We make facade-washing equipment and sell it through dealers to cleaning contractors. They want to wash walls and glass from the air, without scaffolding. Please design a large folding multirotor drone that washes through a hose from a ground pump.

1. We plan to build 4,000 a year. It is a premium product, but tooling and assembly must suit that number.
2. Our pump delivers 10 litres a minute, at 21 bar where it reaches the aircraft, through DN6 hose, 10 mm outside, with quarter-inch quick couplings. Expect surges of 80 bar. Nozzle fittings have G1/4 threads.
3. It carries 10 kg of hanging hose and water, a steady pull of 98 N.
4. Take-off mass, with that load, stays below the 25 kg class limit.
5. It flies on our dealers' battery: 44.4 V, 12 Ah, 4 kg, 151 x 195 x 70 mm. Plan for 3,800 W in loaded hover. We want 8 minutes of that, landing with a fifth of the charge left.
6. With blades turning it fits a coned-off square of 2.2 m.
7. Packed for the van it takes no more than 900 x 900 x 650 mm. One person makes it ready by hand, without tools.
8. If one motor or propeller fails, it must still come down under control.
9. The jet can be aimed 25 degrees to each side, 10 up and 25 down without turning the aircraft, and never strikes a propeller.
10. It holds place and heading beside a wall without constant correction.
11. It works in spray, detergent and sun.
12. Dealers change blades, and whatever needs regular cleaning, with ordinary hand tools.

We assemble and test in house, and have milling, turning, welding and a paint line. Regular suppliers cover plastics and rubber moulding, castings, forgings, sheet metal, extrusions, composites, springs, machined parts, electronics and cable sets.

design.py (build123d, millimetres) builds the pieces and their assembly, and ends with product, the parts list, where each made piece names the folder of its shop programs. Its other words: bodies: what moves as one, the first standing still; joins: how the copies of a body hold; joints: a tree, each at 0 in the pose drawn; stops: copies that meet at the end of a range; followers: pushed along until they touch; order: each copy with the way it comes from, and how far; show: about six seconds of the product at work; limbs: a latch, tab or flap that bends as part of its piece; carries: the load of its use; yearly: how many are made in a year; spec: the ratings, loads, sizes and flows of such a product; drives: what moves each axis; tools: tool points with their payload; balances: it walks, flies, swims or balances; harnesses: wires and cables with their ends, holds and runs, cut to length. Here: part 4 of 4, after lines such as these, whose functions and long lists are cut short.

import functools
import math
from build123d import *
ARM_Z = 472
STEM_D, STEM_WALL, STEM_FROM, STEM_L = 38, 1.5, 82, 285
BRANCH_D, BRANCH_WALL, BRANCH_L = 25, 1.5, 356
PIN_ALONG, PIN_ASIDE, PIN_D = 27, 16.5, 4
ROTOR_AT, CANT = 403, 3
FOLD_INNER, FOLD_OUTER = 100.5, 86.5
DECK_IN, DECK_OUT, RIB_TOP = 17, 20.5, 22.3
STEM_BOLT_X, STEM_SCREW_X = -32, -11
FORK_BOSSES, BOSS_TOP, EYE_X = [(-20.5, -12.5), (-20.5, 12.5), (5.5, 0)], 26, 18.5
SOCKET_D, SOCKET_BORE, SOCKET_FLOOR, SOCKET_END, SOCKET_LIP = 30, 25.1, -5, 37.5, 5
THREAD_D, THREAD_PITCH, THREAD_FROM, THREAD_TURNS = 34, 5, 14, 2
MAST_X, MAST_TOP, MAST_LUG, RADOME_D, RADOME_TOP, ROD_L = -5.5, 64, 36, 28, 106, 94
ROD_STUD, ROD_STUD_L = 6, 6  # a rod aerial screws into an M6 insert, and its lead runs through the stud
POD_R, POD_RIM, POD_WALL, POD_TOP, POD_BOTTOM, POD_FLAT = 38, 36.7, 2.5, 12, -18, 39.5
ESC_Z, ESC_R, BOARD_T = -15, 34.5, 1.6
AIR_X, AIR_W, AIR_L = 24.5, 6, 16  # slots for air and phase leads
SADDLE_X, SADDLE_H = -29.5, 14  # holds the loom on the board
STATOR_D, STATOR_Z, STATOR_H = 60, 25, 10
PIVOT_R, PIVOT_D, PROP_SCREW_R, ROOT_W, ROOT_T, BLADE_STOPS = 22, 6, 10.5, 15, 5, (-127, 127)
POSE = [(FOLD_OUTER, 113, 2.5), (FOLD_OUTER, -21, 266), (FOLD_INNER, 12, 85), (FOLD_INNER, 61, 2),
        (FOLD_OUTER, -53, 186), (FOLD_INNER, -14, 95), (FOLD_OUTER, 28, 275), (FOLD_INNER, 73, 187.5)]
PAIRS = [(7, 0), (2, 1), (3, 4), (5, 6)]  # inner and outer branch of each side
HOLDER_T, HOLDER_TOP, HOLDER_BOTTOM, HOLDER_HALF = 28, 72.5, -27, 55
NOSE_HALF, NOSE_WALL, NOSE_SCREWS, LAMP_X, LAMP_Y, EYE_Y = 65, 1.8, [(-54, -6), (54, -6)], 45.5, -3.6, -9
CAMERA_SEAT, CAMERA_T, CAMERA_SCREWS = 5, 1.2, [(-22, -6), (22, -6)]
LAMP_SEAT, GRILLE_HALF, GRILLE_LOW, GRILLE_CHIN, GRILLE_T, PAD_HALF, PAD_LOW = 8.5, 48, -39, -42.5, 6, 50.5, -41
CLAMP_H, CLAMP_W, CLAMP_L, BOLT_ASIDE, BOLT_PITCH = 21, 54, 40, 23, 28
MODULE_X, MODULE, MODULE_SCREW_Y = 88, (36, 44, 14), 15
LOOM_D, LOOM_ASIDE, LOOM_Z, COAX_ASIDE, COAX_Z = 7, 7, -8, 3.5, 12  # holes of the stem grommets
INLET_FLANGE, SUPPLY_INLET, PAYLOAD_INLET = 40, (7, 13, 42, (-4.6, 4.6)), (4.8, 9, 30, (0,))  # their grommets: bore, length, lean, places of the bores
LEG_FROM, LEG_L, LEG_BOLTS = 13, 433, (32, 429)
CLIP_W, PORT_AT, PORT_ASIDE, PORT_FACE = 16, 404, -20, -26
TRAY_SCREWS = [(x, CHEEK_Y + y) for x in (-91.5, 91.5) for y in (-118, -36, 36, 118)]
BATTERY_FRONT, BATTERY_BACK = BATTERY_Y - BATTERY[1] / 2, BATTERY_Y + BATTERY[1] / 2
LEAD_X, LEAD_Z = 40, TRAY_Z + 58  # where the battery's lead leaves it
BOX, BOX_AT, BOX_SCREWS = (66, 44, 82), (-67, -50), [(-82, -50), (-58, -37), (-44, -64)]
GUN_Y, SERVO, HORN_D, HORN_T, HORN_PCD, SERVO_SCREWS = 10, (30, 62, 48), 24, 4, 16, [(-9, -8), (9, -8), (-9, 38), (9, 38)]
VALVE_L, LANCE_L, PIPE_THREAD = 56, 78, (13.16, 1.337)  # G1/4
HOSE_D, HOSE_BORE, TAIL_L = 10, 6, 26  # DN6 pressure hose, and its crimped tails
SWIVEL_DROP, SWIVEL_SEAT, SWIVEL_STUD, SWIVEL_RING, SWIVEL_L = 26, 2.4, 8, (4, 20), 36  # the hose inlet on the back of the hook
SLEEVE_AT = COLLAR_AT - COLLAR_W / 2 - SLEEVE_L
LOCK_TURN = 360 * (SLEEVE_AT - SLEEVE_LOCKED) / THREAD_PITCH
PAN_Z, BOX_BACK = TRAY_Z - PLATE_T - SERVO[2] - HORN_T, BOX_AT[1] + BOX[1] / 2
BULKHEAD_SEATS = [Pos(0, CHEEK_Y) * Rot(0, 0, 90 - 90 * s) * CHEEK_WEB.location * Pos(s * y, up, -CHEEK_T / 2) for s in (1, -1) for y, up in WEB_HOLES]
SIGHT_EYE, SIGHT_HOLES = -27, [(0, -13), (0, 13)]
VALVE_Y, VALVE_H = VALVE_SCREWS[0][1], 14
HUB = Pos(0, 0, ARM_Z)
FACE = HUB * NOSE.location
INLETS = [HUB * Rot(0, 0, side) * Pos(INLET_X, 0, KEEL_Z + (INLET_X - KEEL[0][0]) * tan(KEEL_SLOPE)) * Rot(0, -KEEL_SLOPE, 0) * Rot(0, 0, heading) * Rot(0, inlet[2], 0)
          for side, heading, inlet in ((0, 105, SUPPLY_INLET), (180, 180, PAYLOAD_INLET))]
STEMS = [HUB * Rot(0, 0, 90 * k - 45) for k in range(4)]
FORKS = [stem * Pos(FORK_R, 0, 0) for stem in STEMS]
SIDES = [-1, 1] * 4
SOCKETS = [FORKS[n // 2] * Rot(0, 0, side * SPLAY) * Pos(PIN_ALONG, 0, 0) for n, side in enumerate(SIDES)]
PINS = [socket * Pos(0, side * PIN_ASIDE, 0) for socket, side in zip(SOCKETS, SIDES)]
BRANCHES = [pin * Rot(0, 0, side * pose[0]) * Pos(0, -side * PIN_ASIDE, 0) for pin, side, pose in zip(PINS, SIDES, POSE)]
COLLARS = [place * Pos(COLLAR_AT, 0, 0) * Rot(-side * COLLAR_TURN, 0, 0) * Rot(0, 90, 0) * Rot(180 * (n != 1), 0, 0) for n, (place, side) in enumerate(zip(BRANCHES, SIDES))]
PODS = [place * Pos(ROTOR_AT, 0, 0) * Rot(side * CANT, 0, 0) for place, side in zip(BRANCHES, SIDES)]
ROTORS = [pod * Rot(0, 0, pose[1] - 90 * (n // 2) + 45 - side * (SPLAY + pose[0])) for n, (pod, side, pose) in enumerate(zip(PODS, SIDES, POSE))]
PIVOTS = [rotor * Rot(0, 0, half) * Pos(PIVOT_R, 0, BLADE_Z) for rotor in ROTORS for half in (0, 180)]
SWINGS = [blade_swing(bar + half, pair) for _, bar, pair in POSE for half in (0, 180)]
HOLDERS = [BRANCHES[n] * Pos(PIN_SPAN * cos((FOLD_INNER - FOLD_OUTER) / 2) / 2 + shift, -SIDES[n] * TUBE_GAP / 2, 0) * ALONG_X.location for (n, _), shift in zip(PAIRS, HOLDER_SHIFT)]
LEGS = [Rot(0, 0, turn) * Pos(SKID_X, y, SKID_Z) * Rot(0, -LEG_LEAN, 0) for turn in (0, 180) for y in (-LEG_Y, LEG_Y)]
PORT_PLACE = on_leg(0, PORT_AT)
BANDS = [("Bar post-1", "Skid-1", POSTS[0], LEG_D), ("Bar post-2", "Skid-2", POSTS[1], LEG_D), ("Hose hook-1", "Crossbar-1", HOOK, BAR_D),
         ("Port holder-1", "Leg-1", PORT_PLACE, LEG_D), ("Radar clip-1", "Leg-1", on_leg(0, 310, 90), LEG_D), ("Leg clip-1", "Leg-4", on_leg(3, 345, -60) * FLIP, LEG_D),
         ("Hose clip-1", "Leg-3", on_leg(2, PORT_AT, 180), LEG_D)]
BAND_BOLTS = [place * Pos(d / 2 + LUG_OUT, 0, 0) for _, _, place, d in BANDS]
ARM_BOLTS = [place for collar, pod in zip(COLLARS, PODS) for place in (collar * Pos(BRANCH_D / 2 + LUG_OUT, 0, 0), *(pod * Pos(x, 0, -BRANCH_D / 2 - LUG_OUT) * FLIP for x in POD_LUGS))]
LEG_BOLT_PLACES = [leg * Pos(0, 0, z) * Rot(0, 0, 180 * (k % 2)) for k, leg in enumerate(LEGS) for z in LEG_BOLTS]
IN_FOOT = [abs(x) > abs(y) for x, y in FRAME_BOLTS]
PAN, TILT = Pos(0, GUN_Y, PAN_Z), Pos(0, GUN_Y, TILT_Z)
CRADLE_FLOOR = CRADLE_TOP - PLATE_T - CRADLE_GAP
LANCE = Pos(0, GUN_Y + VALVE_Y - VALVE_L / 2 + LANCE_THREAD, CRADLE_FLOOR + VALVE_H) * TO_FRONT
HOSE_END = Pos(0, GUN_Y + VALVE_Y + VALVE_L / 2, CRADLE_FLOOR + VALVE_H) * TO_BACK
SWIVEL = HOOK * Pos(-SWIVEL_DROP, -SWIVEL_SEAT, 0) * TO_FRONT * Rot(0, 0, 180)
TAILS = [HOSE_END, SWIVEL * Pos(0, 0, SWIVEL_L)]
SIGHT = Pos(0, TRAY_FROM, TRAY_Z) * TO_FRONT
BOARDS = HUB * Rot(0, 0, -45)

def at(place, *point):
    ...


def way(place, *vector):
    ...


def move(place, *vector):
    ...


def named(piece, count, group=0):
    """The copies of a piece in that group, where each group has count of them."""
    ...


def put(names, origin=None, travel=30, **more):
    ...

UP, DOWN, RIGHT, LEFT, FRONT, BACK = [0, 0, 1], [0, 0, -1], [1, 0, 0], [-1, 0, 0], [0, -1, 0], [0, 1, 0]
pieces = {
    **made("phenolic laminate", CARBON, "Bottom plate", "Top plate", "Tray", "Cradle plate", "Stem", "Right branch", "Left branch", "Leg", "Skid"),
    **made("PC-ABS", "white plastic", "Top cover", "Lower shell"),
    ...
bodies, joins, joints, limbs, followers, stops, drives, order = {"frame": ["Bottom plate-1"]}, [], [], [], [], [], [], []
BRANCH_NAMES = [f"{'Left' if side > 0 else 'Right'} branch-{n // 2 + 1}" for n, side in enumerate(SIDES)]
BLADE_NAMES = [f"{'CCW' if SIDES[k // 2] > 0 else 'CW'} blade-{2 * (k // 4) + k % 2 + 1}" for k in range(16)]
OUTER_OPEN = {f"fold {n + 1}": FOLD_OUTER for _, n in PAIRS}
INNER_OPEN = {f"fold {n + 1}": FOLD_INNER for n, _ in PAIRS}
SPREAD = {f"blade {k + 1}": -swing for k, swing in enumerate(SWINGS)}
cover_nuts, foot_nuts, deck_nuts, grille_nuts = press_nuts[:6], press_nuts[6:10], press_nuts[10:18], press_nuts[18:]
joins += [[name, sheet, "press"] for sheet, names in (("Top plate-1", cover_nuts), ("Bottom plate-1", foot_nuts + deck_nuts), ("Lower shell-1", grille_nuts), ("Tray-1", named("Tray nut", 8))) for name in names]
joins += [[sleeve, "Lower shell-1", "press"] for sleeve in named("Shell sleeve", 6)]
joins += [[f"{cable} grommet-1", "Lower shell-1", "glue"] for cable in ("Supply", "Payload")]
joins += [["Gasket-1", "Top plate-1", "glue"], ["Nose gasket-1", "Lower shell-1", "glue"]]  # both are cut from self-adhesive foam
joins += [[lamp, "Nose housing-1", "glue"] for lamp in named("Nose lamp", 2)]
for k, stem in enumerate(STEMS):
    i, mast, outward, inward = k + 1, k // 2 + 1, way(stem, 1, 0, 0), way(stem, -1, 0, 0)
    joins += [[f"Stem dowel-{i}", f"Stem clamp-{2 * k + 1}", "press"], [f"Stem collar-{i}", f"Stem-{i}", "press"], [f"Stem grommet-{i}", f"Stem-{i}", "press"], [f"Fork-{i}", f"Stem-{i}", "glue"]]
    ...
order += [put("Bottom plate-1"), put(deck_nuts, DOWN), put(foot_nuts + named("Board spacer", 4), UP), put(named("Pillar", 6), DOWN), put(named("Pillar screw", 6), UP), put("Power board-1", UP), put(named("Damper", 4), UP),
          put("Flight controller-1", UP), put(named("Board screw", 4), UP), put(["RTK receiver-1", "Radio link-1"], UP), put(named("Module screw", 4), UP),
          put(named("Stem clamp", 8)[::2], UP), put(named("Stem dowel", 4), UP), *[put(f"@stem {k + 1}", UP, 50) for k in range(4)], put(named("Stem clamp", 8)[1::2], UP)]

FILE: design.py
# Branches, motors and propellers
for n, (side, place, pod, rotor) in enumerate(zip(SIDES, BRANCHES, PODS, ROTORS)):
    i, arm, fork, blades = n + 1, BRANCH_NAMES[n], f"Fork-{n // 2 + 1}", BLADE_NAMES[2 * n:2 * n + 2]
    up, down, along, fold = way(pod, 0, 0, 1), way(pod, 0, 0, -1), way(place, 1, 0, 0), POSE[n][0]
    bolts, nuts, washers, outer, inner = named("Arm bolt", 3, n), named("Arm nut", 3, n), named("Blade washer", 4, n), named("Bearing outer", 2, n), named("Bearing inner", 2, n)
    pins, springs = named("Pivot pin", 2, n), named("Pivot spring", 2, n)
    bodies[f"branch {i}"] = [arm, *bolts, *nuts, *outer, *named("Pod cover screw", 4, n), *named("Motor screw", 4, n)] + [f"{piece}-{i}" for piece in (
        "Knuckle", "Knuckle rivet", "Parking pin", "Stop collar", "Motor pod", "Pod screw", "Lamp lens", "Speed controller", "Wire saddle", "Thermal pad", "Pod cover", "Vent ring", "Motor ring", "Motor base", "Stator")]
    bodies[f"sleeve {i}"] = [f"Lock sleeve-{i}"]
    bodies[f"rotor {i}"] = [f"{piece}-{i}" for piece in ("Bell cap", "Motor shaft", "Preload washer", "Shaft clip", "Magnet ring", "Propeller hub", "Clamp bar")] + inner + washers + named("Propeller screw", 2, n) + pins + springs
    joins += [[f"Knuckle-{i}", arm, "glue"], [f"Knuckle rivet-{i}", arm, "press"], [f"Parking pin-{i}", arm, "press"],
              [f"Wire saddle-{i}", f"Speed controller-{i}", "snap"], [f"Stop collar-{i}", arm, "clamp"], [f"Motor pod-{i}", arm, "clamp"], [f"Lamp lens-{i}", f"Motor pod-{i}", "glue"],
              [f"Thermal pad-{i}", f"Pod cover-{i}", "glue"], [f"Stator-{i}", f"Motor base-{i}", "glue"], [f"Magnet ring-{i}", f"Bell cap-{i}", "glue"], [f"Motor shaft-{i}", f"Bell cap-{i}", "press"],
              [f"Shaft clip-{i}", f"Motor shaft-{i}", "snap"], [f"Hinge clip-{i}", f"Hinge pin-{i}", "snap"]] + [[pin, f"Propeller hub-{i}", "press"] for pin in pins]
    joins += [[race, f"Motor base-{i}", "press"] for race in outer] + [[race, f"Motor shaft-{i}", "glue"] for race in inner]  # retaining compound, which sets under the preload
    opened = {f"fold {m + 1}": POSE[m][0] for pair in PAIRS if n in pair for m in pair[::-1]}
    # An outer branch folds until its collar meets the inner one's pod. Open, the sleeve holds a branch; folded, the collars' barbs and the foam holder do.
    # The sleeve runs a turn off its parking pin, slides to the lock thread, and then runs three turns on that
    joints += [{"name": f"fold {i}", "type": "hinge", "on": "frame", "moves": f"branch {i}", "at": at(PINS[n]), "axis": [0, 0, -side], "range": [0, fold], **({"after": dict(list(opened.items())[:1])} if fold == FOLD_INNER else {})},
               {"name": f"lock {i}", "type": "screw", "pitch": THREAD_PITCH, "on": f"branch {i}", "moves": f"sleeve {i}", "at": at(place, SLEEVE_AT, 0, 0), "axis": way(place, -1, 0, 0), "range": [0, LOCK_TURN], "comes_out": True, "after": opened},
               {"name": f"rotor {i}", "type": "hinge", "on": f"branch {i}", "moves": f"rotor {i}", "at": at(pod, 0, 0, STATOR_Z), "axis": way(pod, 0, 0, side), "after": {**OUTER_OPEN, **INNER_OPEN, **SPREAD}}]
    stops += [{"joint": f"fold {i}", "at": fold, "between": [arm, fork]}]
    drives += [{"joint": f"rotor {i}", "by": [f"Stator-{i}", f"Magnet ring-{i}"], "rated": 0.8, "peak": 1.3, "speed": 30000}]  # 11 A and 18 A at 0.073 N m/A
    for k in (2 * n, 2 * n + 1):
        bodies[f"blade {k + 1}"] = [BLADE_NAMES[k]]
        joints += [{"name": f"blade {k + 1}", "type": "hinge", "on": f"rotor {i}", "moves": f"blade {k + 1}", "at": at(PIVOTS[k]), "axis": up, "range": sorted(side * stop - SWINGS[k] for stop in BLADE_STOPS),
                    "holds_by": [f"Blade washer-{2 * k + 2}", BLADE_NAMES[k]], "after": {**OUTER_OPEN, **INNER_OPEN, f"blade {(k ^ 1) + 1}": -SWINGS[k ^ 1]}}]
    order += [{"group": f"hub {i}", "steps": [put(f"Propeller hub-{i}"), put(pins, up)]},
              {"group": f"bell {i}", "steps": [put(f"Bell cap-{i}"), put(f"Motor shaft-{i}", up, 40), put(f"Magnet ring-{i}", down), put(f"Preload washer-{i}", down)]},
              {"group": f"pod {i}", "steps": [put(f"Motor base-{i}"), put([outer[0], inner[0]], down), put([outer[1], inner[1]], up), put(f"Stator-{i}", up), put(f"@bell {i}", up), put(f"Shaft clip-{i}", way(rotor, -1, 0, 0)),
                                              put(f"Vent ring-{i}", down), put(f"Motor pod-{i}", down), put(f"Motor ring-{i}", down, 40), put(named("Motor screw", 4, n), down, 45), put(f"Lamp lens-{i}", along)]},
              {"group": f"lid {i}", "steps": [put(f"Pod cover-{i}"), put(f"Thermal pad-{i}", up)]},
              {"group": f"driver {i}", "steps": [put(f"Speed controller-{i}"), put(f"Wire saddle-{i}", up)]},
              {"group": f"branch {i}", "steps": [put(arm), put(f"Knuckle-{i}", way(place, 0, side, 0)), put([f"Knuckle rivet-{i}", f"Parking pin-{i}"], way(place, 0, side, 0)),
                                                 put(f"Lock sleeve-{i}", path=[move(place, THREAD_PITCH, 0, 0), move(place, BRANCH_L, 0, 0)], lead=THREAD_PITCH, at=at(place)), put(f"Stop collar-{i}", along, BRANCH_L),
                                                 put(f"@pod {i}", along, 50), put(f"Pod screw-{i}", up),
                                                 *[put(name, way(ARM_BOLTS[3 * n + j], 0, s, 0), 18) for j in range(3) for name, s in ((bolts[j], -1), (nuts[j], 1))],
                                                 put(f"@hub {i}", up), put(springs, up), put(washers[1::2], up), *[put(blade, up) for blade in (blades[::-1] if side * SWINGS[2 * n] > 0 else blades)],
                                                 put(washers[::2], up), put(f"Clamp bar-{i}", up), put(named("Propeller screw", 2, n), up)]}]
for k, pair in enumerate(PAIRS):
    outward = way(BRANCHES[pair[0]], 0, -SIDES[pair[0]], 0)
    bodies[f"holder {k + 1}"] = [f"Blade holder-{k + 1}"]
    joints += [{"name": f"holder {k + 1}", "type": "turn-slide", "on": "frame", "moves": f"holder {k + 1}", "at": at(HOLDERS[k], 0, (HOLDER_TOP + 1 - ARM_Z) / 2, 0),
                "axis": outward, "about": [-outward[1], outward[0], 0], "range": {"slide": [0, 750], "turn": [0, 180]}, "loose": True, "after": {f"fold {pair[1] + 1}": FOLD_OUTER}}]
    for n, other in (pair, pair[::-1]):
        if (COLLARS[n].inverse() * PODS[other]).position.Y > 0:  # the right side is folded the other way round, and only one of its collars catches
            limbs += [{"name": f"catch {n + 1}", "of": f"Stop collar-{n + 1}", "box": [[20, 8, -6], [30, 42, 6]], "at": at(COLLARS[n], 27.3, 8, 0), "axis": way(COLLARS[n], 0, 0, -1), "range": [0, 4]}]
            followers += [{"joint": f"catch {n + 1}", "between": [f"catch {n + 1}", f"Pod cover-{other + 1}"], "toward": -1}]
        order += [put(f"@branch {n + 1}", way(SOCKETS[n], 1, 0, 0), 150), put(named("Hinge washer", 2, n), way(SOCKETS[n], 1, 0, 0)), put(f"Hinge pin-{n + 1}", UP, 55), put(f"Hinge clip-{n + 1}", way(SOCKETS[n], -1, 0, 0), 8)]
        pod, down = PODS[n], way(PODS[n], 0, 0, -1)
        if n == pair[0]:
            order += [put(f"@driver {n + 1}", down), put(f"@lid {n + 1}", down)]
        else:  # over the catch of the inner branch's collar, controller and cover go in edge first and are swung shut
            s = math.copysign(1, (pod.inverse() * COLLARS[other]).position.Y)
            order += [put(f"@driver {n + 1}", path=[move(pod, 0, -26 * s, -15), move(pod, 0, 0, -30)], turn={"at": at(pod, 0, s * ESC_R, ESC_Z + BOARD_T), "axis": way(pod, s, 0, 0), "angle": 25}),
                      put(f"@lid {n + 1}", path=[move(pod, 50, 0, -2.3), move(pod, 0, 0, -30)], turn={"at": at(pod, BRANCH_L - ROTOR_AT, 0, POD_BOTTOM), "axis": way(pod, 0, 1, 0), "angle": 2.6})]
        order += [put(named("Pod cover screw", 4, n), down)] + [put(f"Blade holder-{k + 1}", outward, 90)] * (n == pair[0])
order += [put(f"Stem grommet-{k + 1}", path=[move(stem, -8, 0, 0), [0, 0, 45]]) for k, stem in enumerate(STEMS)]

# Top plate, shells and landing gear
frame_nuts = named("Frame nut", 16)
ahead, behind = way(FACE, 0, 0, 1), way(FACE, 0, 0, -1)
order += [{"group": "top plate", "steps": [put("Top plate-1"), put(cover_nuts, DOWN), put("Gasket-1", UP)]}, put("@top plate", UP), put(named("Frame bolt", 16), UP, 60),
          put([name for name, foot in zip(frame_nuts, IN_FOOT) if not foot], DOWN),
          {"group": "nose", "steps": [put("Nose housing-1"), put(["Nose camera-1", *named("Nose lamp", 2)], behind), put(named("Nose camera screw", 2), behind)]},
          {"group": "belly", "steps": [put("Lower shell-1"), put(grille_nuts, behind, 15), put(named("Shell sleeve", 6), DOWN), put(["Supply grommet-1", "Payload grommet-1"], DOWN), put("Nose gasket-1", ahead), put("@nose", ahead), put(named("Nose screw", 2), behind, 15),
                                       put("Filter-1", ahead), put("Grille-1", ahead), put("Grille screw-1", ahead)]},
          put("@belly", DOWN, 60), put(named("Leg socket", 4), DOWN), put([name for name, foot in zip(frame_nuts, IN_FOOT) if foot] + named("Socket screw", 4), DOWN, 50),
          put(named("Tray cheek", 2), DOWN), put(named("Pillar screw", 6, 1), DOWN), put("Bulkhead-1", BACK, 140)]
order += [step for k, seat in enumerate(BULKHEAD_SEATS) for step in (put(f"Bulkhead screw-{k + 1}", way(seat, 0, 0, 1), 12), put(f"Bulkhead nut-{k + 1}", path=[move(seat, 0, 0, -7), [0, 130, 0]]))]
joins += [[band, held, "clamp"] for band, held, _, _ in BANDS] + [[plug, "Crossbar-1", "press"] for plug in named("Crossbar plug", 2)]
for k, leg in enumerate(LEGS):
    down = way(leg, 0, 0, -1)
    joins += [[f"Leg-{k + 1}", f"Leg socket-{k + 1}", "glue"], [f"Skid tee-{k + 1}", f"Skid-{k // 2 + 1}", "glue"], [f"Skid cap-{k + 1}", f"Skid-{k // 2 + 1}", "press"]]
    order += [put(f"Leg-{k + 1}", down, 40)] + [put(band, down, LEG_L) for band, held, _, _ in BANDS if held == f"Leg-{k + 1}"]
for k in (0, 1):
    tees, caps = named("Skid tee", 2, k)[::1 - 2 * k], named("Skid cap", 2, k)
    order += [{"group": f"skid {k + 1}", "steps": [put(f"Skid-{k + 1}"), put(f"Bar post-{k + 1}", FRONT, 240), put(tees[0], FRONT, 240), put(tees[1], BACK, 200), put(caps[0], FRONT, 50), put(caps[1], BACK, 50)]}, put(f"@skid {k + 1}", way(LEGS[2 * k], 0, 0, -1), 40)]
order += [{"group": "crossbar", "steps": [put("Crossbar-1"), put("Hose hook-1", RIGHT, 270), put("Crossbar plug-1", RIGHT), put("Crossbar plug-2", LEFT)]}, put("@crossbar", path=[[0, 0, 60], [0, 32, 0], [500, 0, 0]]), put(named("Crossbar screw", 2), UP)]
for kind, places, travel, aside in (("Leg", LEG_BOLT_PLACES, 32, (20, 0, 0)), ("Band", BAND_BOLTS, 18, (0, 0, 14))):
    order += [step for k, place in enumerate(places) for step in (put(f"{kind} bolt-{k + 1}", way(place, 0, -1, 0), travel), put(f"{kind} nut-{k + 1}", path=[move(place, 0, 6.2, 0), move(place, *aside)]))]
order += [put("Battery socket-1", FRONT), put(named("Port screw", 2), FRONT), put(["Hose inlet-1", "Hose plug-1"], BACK), put("Inlet nut-1", FRONT, 14), put("Port seal-4", BACK), put("Hose tail-2", BACK)]

# The ground hose hangs on the swivel, so that its pull goes into the crossbar; a slack whip feeds the gun
bodies["swivel"] = ["Hose plug-1"]
joints += [{"name": "swivel", "type": "hinge", "on": "frame", "moves": "swivel", "at": at(SWIVEL, 0, 0, sum(SWIVEL_RING) / 2), "axis": BACK, "slack": True}]

# Tray, washing gear and battery
horn_screws, cradle_screws = named("Horn screw", 6), named("Cradle screw", 6)
bodies["yoke"] = ["Yoke-1", "Pan horn-1", "Tilt horns-1", *horn_screws]
bodies["cradle"] = ["Tilt servo-1", "Water valve-1", "Lance-1", "Tip coupler-1", "Spray tip-1", "Hose tail-1", *named("Port seal", 3), *named("Cradle plate", 2), *named("Cradle post", 6), *named("Cradle bolt", 6), *named("Cradle nut", 6), *cradle_screws]
joints += [{"name": "pan", "type": "hinge", "on": "frame", "moves": "yoke", "at": at(PAN, 0, 0, HORN_T + 7), "axis": UP, "range": [-30, 30]},
           {"name": "tilt", "type": "hinge", "on": "yoke", "moves": "cradle", "at": at(TILT), "axis": RIGHT, "range": [-15, 30]}]
drives += [{"joint": joint, "by": by, "rated": 2, "peak": 6, "speed": 300} for joint, by in (("pan", ["Pan servo-1", "Pan horn-1"]), ("tilt", ["Tilt horns-1", "Tilt servo-1"]))]
joins += [[mat, "Tray-1", "glue"] for mat in named("Battery mat", 2)] + [[strap, "Battery-1", "tie"] for strap in named("Battery strap", 2)]
order += [{"group": "cradle", "steps": [put(["Tilt servo-1", "Tilt horns-1"]), put("Cradle plate-1", DOWN), put(cradle_screws[:4], DOWN), put(named("Cradle post", 6) + ["Water valve-1"], DOWN), put("Cradle plate-2", DOWN), put(cradle_screws[4:], DOWN),
                                        put(named("Cradle bolt", 6), UP, 55), put(named("Cradle nut", 6), DOWN), put("Port seal-1", FRONT, 60), put("Lance-1", FRONT, 60),
                                        put("Port seal-2", FRONT), put(["Tip coupler-1", "Spray tip-1"], FRONT), put("Port seal-3", BACK, 45), put("Hose tail-1", BACK, 45)]},
          {"group": "sight", "steps": [put("Sight bracket-1"), put("Sight camera-1", FRONT), put(named("Camera screw", 2), BACK)]},
          {"group": "tray", "steps": [put("Tray-1"), put(named("Tray nut", 8), UP), put(named("Controller spacer", 3), DOWN), put("Payload controller-1", DOWN), put(named("Controller screw", 3), UP),
                                      put(["Pan servo-1", "Pan horn-1"], DOWN), put(named("Payload screw", 4), UP), put("Yoke-1", DOWN), put(horn_screws[:2], DOWN, 55), put("@cradle", DOWN, 50),
                                      put(horn_screws[2:4], RIGHT), put(horn_screws[4:], LEFT), put("@sight", FRONT), put(named("Sight screw", 2), DOWN), put(named("Sight nut", 2), UP), put(named("Battery mat", 2), UP)]},
          put("@tray", FRONT, 340), *[put(f"Tray screw-{k + 1}", path=[[0, 0, -14], [math.copysign(80, x), 0, 0]]) for k, (x, _) in enumerate(TRAY_SCREWS)],
          put("Top cover-1", UP, 90), put(named("Cover screw", 6), UP),
          put("Battery stop-1", UP), put(named("Stop screw", 2), UP), put(named("Stop nut", 2), DOWN), put("Battery-1", path=[[0, 0, 11], [0, 210, 0]]), put(named("Battery strap", 2), in_place="tied")]

# Rails
#   VBAT 44.4 V, 86 A in hover at full load, 146 A peak: battery, 150 A socket (pulling its plug cuts all drives), power board J9
#   VBAT1 to VBAT8, each fused 20 A: power board J1 to J8 to the speed controllers
#   +5V_A and +5V_B, 5.3 V, each good for the whole 0.9 A: two converters on the power board, by J10 and J12 to the flight controller,
#     which joins them through diodes, makes +3V3, and feeds RTK, radio, nose and compasses through a fuse each
#   VAUX 44.4 V, fused 2 A: power board J11 to the payload controller, which makes 12 V, 5 A for servos and valve, and 5 V for its camera
# Motors and sensors
#   Rotor n, 11 A in hover, 18 A peak: phase leads to the speed controller in its pod; loom n to Jn of power board and flight controller.
#     The command ends in an optocoupler, so that no motor current returns through the flight controller
#   RTK receiver, radio link, nose camera and lamps: J10, J11 and J12 of the flight controller; each antenna by coax through its stem
#   Compasses, in the two masts, away from the heavy currents: J14 and J15 of the flight controller. Both answer to one address, so each has its own I2C bus
#   Pan servo, tilt servo, water valve and sight camera: a cable each to the payload controller
AVIONICS_NETS = ["+5V_A", "GND", "VSENSE", "GUN_TX", "GUN_RX", "VIDEO2"]
RESERVE_NETS = ["+5V_B", "GND"]
WASHING_NETS = ["VAUX", "GND", "GUN_TX", "GUN_RX", "VIDEO2", "GND"]
RTK_NETS = ["+5V_RTK", "GND", "RTK_TX", "RTK_RX"]
RADIO_NETS = ["+5V_RADIO", "GND", "RADIO_TX", "RADIO_RX", "VIDEO1", "VIDEO2"]
NOSE_NETS = ["+5V_NOSE", "GND", "VIDEO1", "LAMP1", "LAMP2", "GND"]
COMPASS_NETS = [["+5V_MAG", f"MAG{mast}_SCL", f"MAG{mast}_SDA", "GND"] for mast in (1, 2)]
NUMBERED = {"keyed": "numbered sleeve"}
COLOURS = ["red", "black", "yellow", "white", "blue", "brown"]


def on_board(copy, number, **more):
    return {"board": copy, "ref": f"J{number}", **more}


def end(copy, by, place, point, out, row=BACK, **more):
    return {"on": copy, "by": by, "at": at(place, *point), "out": way(place, *out), "row": way(place, *row), **more}


def hold(place, point, along, **how):
    return {**how, "at": at(place, *point), "along": way(place, *along)}


def patch_lead(name, after, number, far, run, nets, amps):
    """Pin to pin, from a socket of the flight controller."""
    return {"name": name, "after": after, "ends": {"controller": on_board("Flight controller-1", number), "unit": far}, "runs": [["controller", *run, "unit"]],
            "wires": [[net, f"controller.{k + 1}", f"unit.{k + 1}", f"AWG26 {COLOURS[k]} PTFE", amps if k < 2 else 0.01] for k, net in enumerate(nets)]}


def payload_cable(name, after, point, far, run, nets, amps, d, holds=None, out=BACK, plug="M8", **more):
    """From a socket of the payload controller: M8 for 5 and 12 V, a 60 V M12 for the supply."""
    return {"name": name, "after": after, "ends": {"box": end("Payload controller-1", f"{plug} {len(nets)}", Location(), point, out, UP, keyed="coloured ring", **more), "unit": far}, "holds": holds or {}, "runs": [["box", *run, "unit"]],
            "cables": [{"kind": f"{len(nets)}x0.25 robot cable", "d": d, "from": "box", "to": "unit", "cores": [[net, str(k + 1), str(k + 1), COLOURS[k], amps if k < 2 else 0.01] for k, net in enumerate(nets)]}]}


# A loom is fed, bare ends first, down the open stem, out at the folded hinge and into the branch; the grommet goes on afterwards.
# It lies free in the branch, in a shallow wave that takes up the slack as the hinge opens; the controller comes out of its pod on that slack.
harnesses = []
for n, (side, pod) in enumerate(zip(SIDES, PODS)):
    i, stem, fork, driver, grommet = n + 1, STEMS[n // 2], FORKS[n // 2], f"Speed controller-{n + 1}", f"Stem grommet-{n // 2 + 1}"
    knee = PINS[n] * Rot(0, 0, side * POSE[n][0] / 2)
    through = [at(stem, 200, side * LOOM_ASIDE, LOOM_Z), at(fork, STEM_BOLT_X, side * LOOM_ASIDE, -2), at(SOCKETS[n], SOCKET_FLOOR - 2, 0, 0), at(knee, 0, -side * PIN_ASIDE, 0),
               at(BRANCHES[n], 2, 0, 0), *(at(BRANCHES[n], 70 * k, 0, -5 * (-1) ** k) for k in range(1, 5))]
    harnesses += [{"name": f"Phase leads {i}", "after": f"Motor pod-{i}",
                   "ends": {"motor": end(f"Stator-{i}", "lead", pod, (0, AIR_X, STATOR_Z - 2.5), DOWN, RIGHT, pitch=3), "driver": on_board(driver, 3)}, "runs": [["motor", 90, at(pod, -2, 12, -3), at(pod, 4, -14, 0), at(pod, 22, -12, 2), "driver"]],
                   "wires": [[f"PHASE_{phase}", f"motor.{k + 1}", f"driver.{k + 1}", "AWG18 black silicone", 11] for k, phase in enumerate("UVW")]},
                  {"name": f"Loom {i}", "after": f"Hinge clip-{i}",
                   "ends": {"power": on_board("Power board-1", i, after=grommet, **NUMBERED), "command": on_board("Flight controller-1", i, after=grommet, **NUMBERED),
                            "supply": on_board(driver, 1, after=driver), "signal": on_board(driver, 2, after=driver)},
                   "holds": {"grommet": hold(stem, (STEM_FROM - 0.5, side * LOOM_ASIDE, LOOM_Z), RIGHT, by=grommet, after=grommet),
                             "neck": hold(pod, (SADDLE_X, 0, ESC_Z + BOARD_T + SADDLE_H), RIGHT, by=f"Wire saddle-{i}", after=driver)},
                   "runs": [["power", 18, "grommet"], {"via": ["grommet", 704, *through, "neck"], "cover": "braid"}, ["neck", 25, "supply"], ["neck", 20, "signal"],
                            {"via": ["command", 55, at(stem, 58, side * LOOM_ASIDE, 1), "grommet"], "cover": "twisted"}],
                   "wires": [["GND", "power.1", "supply.1", "AWG14 black silicone", 11], [f"VBAT{i}>VBAT", "power.2", "supply.2", "AWG14 red silicone", 11],
                             ["GND>PWM_RETURN", "command.1", "signal.1", "AWG26 brown PTFE", 0.01], [f"PWM{i}>PWM", "command.2", "signal.2", "AWG26 orange PTFE", 0.01]]}]

MODULE_TOP = MODULE[2] - CLAMP_H
for k, (stem, fork) in enumerate(zip(STEMS, FORKS)):
    s, crosses, mast = 1 - 2 * (k % 2), k in (1, 2), k // 2 + 1
    if s > 0:
        aerial, drop = end(f"Helix antenna-{mast}", "lead", fork, (MAST_X, 0, MAST_TOP + 3), DOWN), [(FORK_BOSSES[2][0], 0, BOSS_TOP + 4), (FORK_BOSSES[2][0], 0, 16), (-6, 0, 7)]
    else:
        aerial, drop = end(f"Rod aerial-{mast}", "lead", fork, (EYE_X, 0, ROD_STUD_L - RIB_TOP), UP), [(EYE_X - 3, 0, -4), (-6, 0, 7)]
    bay = [(-36 * s, 44, 15), (0, 46, 15), (50 * s, 24, 6)] if crosses else [(47 * s, -40, 10), (56 * s, -20, 2)]
    grommet = f"Stem grommet-{k + 1}"
    inward = ["aerial", 355 if s > 0 else 330, *(at(fork, *p) for p in drop + [(STEM_BOLT_X, 4 * s, 10)]), at(stem, 200, 0, COAX_Z), "grommet"]
    lead = {"name": f"Antenna lead {k + 1}", "after": f"Stem clamp-{2 * k + 2}",
            "ends": {"aerial": aerial, "module": end("RTK receiver-1" if s > 0 else "Radio link-1", "U.FL", HUB, (s * (MODULE_X - 8), 15 if crosses else -15, MODULE_TOP), UP, exit=[-s, 0, 0], after=grommet, **NUMBERED)},
            "holds": {"grommet": hold(stem, (STEM_FROM - 0.5, s * COAX_ASIDE, COAX_Z), LEFT, by=grommet, after=grommet)},
            "runs": [{"via": inward, "cover": "tape"} if s > 0 else inward, ["grommet", 160 if crosses else 75, *(at(HUB, *p) for p in bay), "module"]],
            "cables": [{"kind": "coax", "d": 1.37, "from": "aerial", "to": "module"}]}
    if s > 0:  # the compass's crimped wires are threaded with the coax, and then pushed into their housing
        lead["ends"]["compass"] = on_board("Flight controller-1", 13 + mast, fitted_in_place=True, after=grommet, **NUMBERED)
        lead["runs"] += [{"via": ["grommet", 66, at(stem, 52, -17, 11), "compass"], "cover": "twisted"}]
        lead["wires"] = [[net, f"aerial.{pin}", f"compass.{pin}", f"AWG28 {colour} PTFE", 0.01] for pin, (net, colour) in enumerate(zip(COMPASS_NETS[mast - 1], ("red", "yellow", "white", "black")), 1)]
    harnesses += [lead]

HEAVY = {"amps": 150, "mm2": 14}
POLES = list(zip(("plus", "minus"), (-5.5, 5.5), SUPPLY_INLET[3]))  # solder cup, sleeved with glue-lined shrink tube, and bore of the grommet
harnesses += [
    patch_lead("Avionics lead", "Board screw-1", 9, on_board("Power board-1", 10), [52, at(BOARDS, -26, 44, 8), at(BOARDS, -39, 36, 7)], AVIONICS_NETS, 0.9),
    patch_lead("Reserve lead", "Board screw-1", 13, on_board("Power board-1", 12), [52, at(BOARDS, 26, 44, 8), at(BOARDS, 39, 36, 7)], RESERVE_NETS, 0.9),
    patch_lead("RTK lead", "Module screw-1", 10, end("RTK receiver-1", "JST GH 4", HUB, (MODULE_X - 6, 0, MODULE_TOP), UP), [60, at(HUB, 66, -10, 12)], RTK_NETS, 0.2),
    patch_lead("Radio lead", "Module screw-1", 11, end("Radio link-1", "JST GH 6", HUB, (6 - MODULE_X, 0, MODULE_TOP), UP), [60, at(HUB, -66, 10, 12)], RADIO_NETS, 0.4),
    {"name": "Nose lead", "after": "@belly",
     "ends": {"controller": on_board("Flight controller-1", 12), "camera": end("Nose camera-1", "lead", FACE, (0, EYE_Y, CAMERA_SEAT - CAMERA_T), DOWN, RIGHT, pitch=1.5),
              **{f"lamp {k}": end(f"Nose lamp-{k}", "solder", FACE, (s * LAMP_X, LAMP_Y, LAMP_SEAT - 5), DOWN, RIGHT, pitch=2.54) for k, s in ((1, -1), (2, 1))}},
     "holds": {"tape": hold(HUB, (0, -85, 1.9 - CLAMP_H), FRONT, by="tape", on="Bottom plate-1")},
     "runs": [["controller", 65, "tape", 55, "camera"], ["tape", 75, "lamp 1"], ["tape", 75, "lamp 2"]],
     "wires": [[NOSE_NETS[pin - 1], f"controller.{pin}", far, f"AWG26 {COLOURS[pin - 1]} PTFE", 0.12]
               for pin, far in ((1, "camera.1"), (2, "camera.2"), (3, "camera.3"), (4, "lamp 1.2"), (5, "lamp 2.2"), (6, "lamp 1.1"))] + [["GND", "lamp 1.1", "lamp 2.1", "AWG26 brown PTFE", 0.02]]},
    {"name": "Supply lead", "after": "Battery socket-1",
     "ends": {**{pole: end("Battery socket-1", "solder", PORT_PLACE, (PORT_ASIDE, PORT_FACE + 15, z), BACK, UP, **HEAVY) for pole, z, _ in POLES},
              "board": on_board("Power board-1", 9, out=DOWN, after="Power board-1", **HEAVY)},
     "holds": {f"{pole} inlet": hold(INLETS[0], (0, y, 3 - SUPPLY_INLET[1]), UP, by="Supply grommet-1") for pole, _, y in POLES},
     "runs": [[pole, outside, f"{pole} inlet", inside, at(HUB, 72, 14 - y, -33), at(HUB, 35, 6 - y, -38), "board"] for (pole, _, y), (outside, inside) in zip(POLES, ((72, 130), (62, 120)))],
     "wires": [["VBAT", "plus.1", "board.1", "AWG6 red silicone", 86], ["GND", "minus.1", "board.2", "AWG6 black silicone", 86]]},
    {"name": "Battery lead",  # plugged in for flight
     "ends": {"battery": end("Battery-1", "lead", Location(), (LEAD_X, BATTERY_FRONT, LEAD_Z), FRONT, UP, pitch=9),
              "plug": end("Battery socket-1", "XT90", PORT_PLACE, (PORT_ASIDE, PORT_FACE, 0), FRONT, UP, **HEAVY)},
     "runs": [["battery", 195, [38, -90, 386], [64, -128, 392], "plug"]],
     "wires": [["VBAT", "battery.1", "plug.1", "AWG6 red silicone", 86], ["GND", "battery.2", "plug.2", "AWG6 black silicone", 86]]},
    payload_cable("Washing gear cable", "Tray screw-8", (-89, BOX_BACK, 290), on_board("Power board-1", 11, after="Damper-1"), [170, [-112, 32, 316], [-112, 8, 392], "inlet", 97, [-72, 0, 438], [-36, 0, 429]], WASHING_NETS[:5], 1.6, 5.2,
                  {"inlet": hold(INLETS[1], (0, 0, 3 - PAYLOAD_INLET[1]), UP, by="Payload grommet-1")}, plug="M12", fitted_in_place=True),
    payload_cable("Pan cable", "Payload screw-1", (-52, BOX_BACK, 303), end("Pan servo-1", "lead", PAN, (-SERVO[0] / 2, 24, 38), LEFT, UP), [60], ["+12V", "GND", "PAN"], 2, 3.4),
    payload_cable("Tilt cable", "Horn screw-5", (-52, BOX_BACK, 280), end("Tilt servo-1", "lead", TILT, (0, 15, 0), BACK, UP), [170, [-58, 50, 262], [-30, 72, 240]], ["+12V", "GND", "TILT"], 2, 3.4),
    payload_cable("Valve cable", "Horn screw-5", (-80, BOX_BACK, 255), end("Water valve-1", "lead", Pos(0, GUN_Y, CRADLE_FLOOR), (0, VALVE_Y + 13.5, 31), BACK, UP), [260, [-78, 70, 230], [-40, 112, 205], [0, 76, 187]], ["VALVE", "GND", "BODY"], 0.7, 3.4),
    payload_cable("Sight cable", "Sight nut-1", (BOX_AT[0] + BOX[0] / 2, -46, 292), end("Sight camera-1", "lead", SIGHT, (0, SIGHT_EYE, 8), DOWN), [95], ["+5V", "GND", "VIDEO2"], 0.2, 3.4, out=RIGHT),
    {"name": "Whip hose", "after": "Tray screw-8",
     "ends": {name: end(f"Hose tail-{k + 1}", "fitting", TAILS[k], (0, 0, TAIL_L), UP) for k, name in enumerate(("valve", "inlet"))},
     "runs": [["inlet", 420, [0, 150, 48], [0, 215, 110], [0, 150, 176], "valve"]],
     "cables": [{"kind": "DN6 braided pressure hose, 200 bar", "d": HOSE_D, "from": "inlet", "to": "valve"}]},
]

product = {
    "name": "Folding eight-rotor washing drone",
    "yearly": 4000,
    "pieces": pieces, "bodies": bodies, "joins": joins, "joints": joints, "limbs": limbs, "followers": followers, "stops": stops, "drives": drives, "order": order, "harnesses": harnesses,
    "balances": True,
    "tools": [{"on": "Spray tip-1", "at": at(LANCE, 0, 0, LANCE_L + 34), "payload_kg": 0.5}, {"on": "Hose inlet-1", "at": at(SWIVEL, 0, 0, sum(SWIVEL_RING) / 2), "payload_kg": 10}],
    "carries": [{"on": ["Hose hook-1"], "newtons": 98}],
    "spec": {"grams": 13800, "volts": 44.4, "watts": 3800, "size": [780, 780, 578],  # 9.8 kg and the 4 kg battery
             "mates": [["Lance-1", "G1/4"]],
             "loads": [{"on": "Bell cap-1", "newtons": 50, "way": UP}, {"on": "Hose inlet-1", "newtons": 98, "way": DOWN}, {"in": "Lance-1", "bar": 80}],  # 21 bar and the surge as the valve shuts
             "flows": [{"of": "water", "bar": 21, "in": at(SWIVEL, 29, 0, sum(SWIVEL_RING) / 2), "out": at(TAILS[1], 0, 0, TAIL_L - 2), "bore": HOSE_BORE},
                       {"of": "water", "bar": 21, "in": at(HOSE_END, 0, 0, TAIL_L - 2), "out": at(LANCE, 0, 0, LANCE_L + 22), "bore": HOSE_BORE}]},
    "show": [{"move": OUTER_OPEN, "seconds": 0.6}, *({"move": {f"holder {k + 1}.{how}": value for k in range(4)}, "seconds": 0.4} for how, value in (("slide", 80), ("turn", 180))), {"move": INNER_OPEN, "seconds": 0.6},
             {"move": {**{f"lock {n + 1}": LOCK_TURN for n in range(8)}, **SPREAD}, "seconds": 1},
             {"move": {**{f"rotor {n + 1}": 720 for n in range(8)}, "pan": 25, "tilt": 25}, "seconds": 1.5, "steady": True},
             {"move": {**{f"rotor {n + 1}": 1440 for n in range(8)}, "pan": -25, "tilt": -10}, "seconds": 1.5, "steady": True}],
}
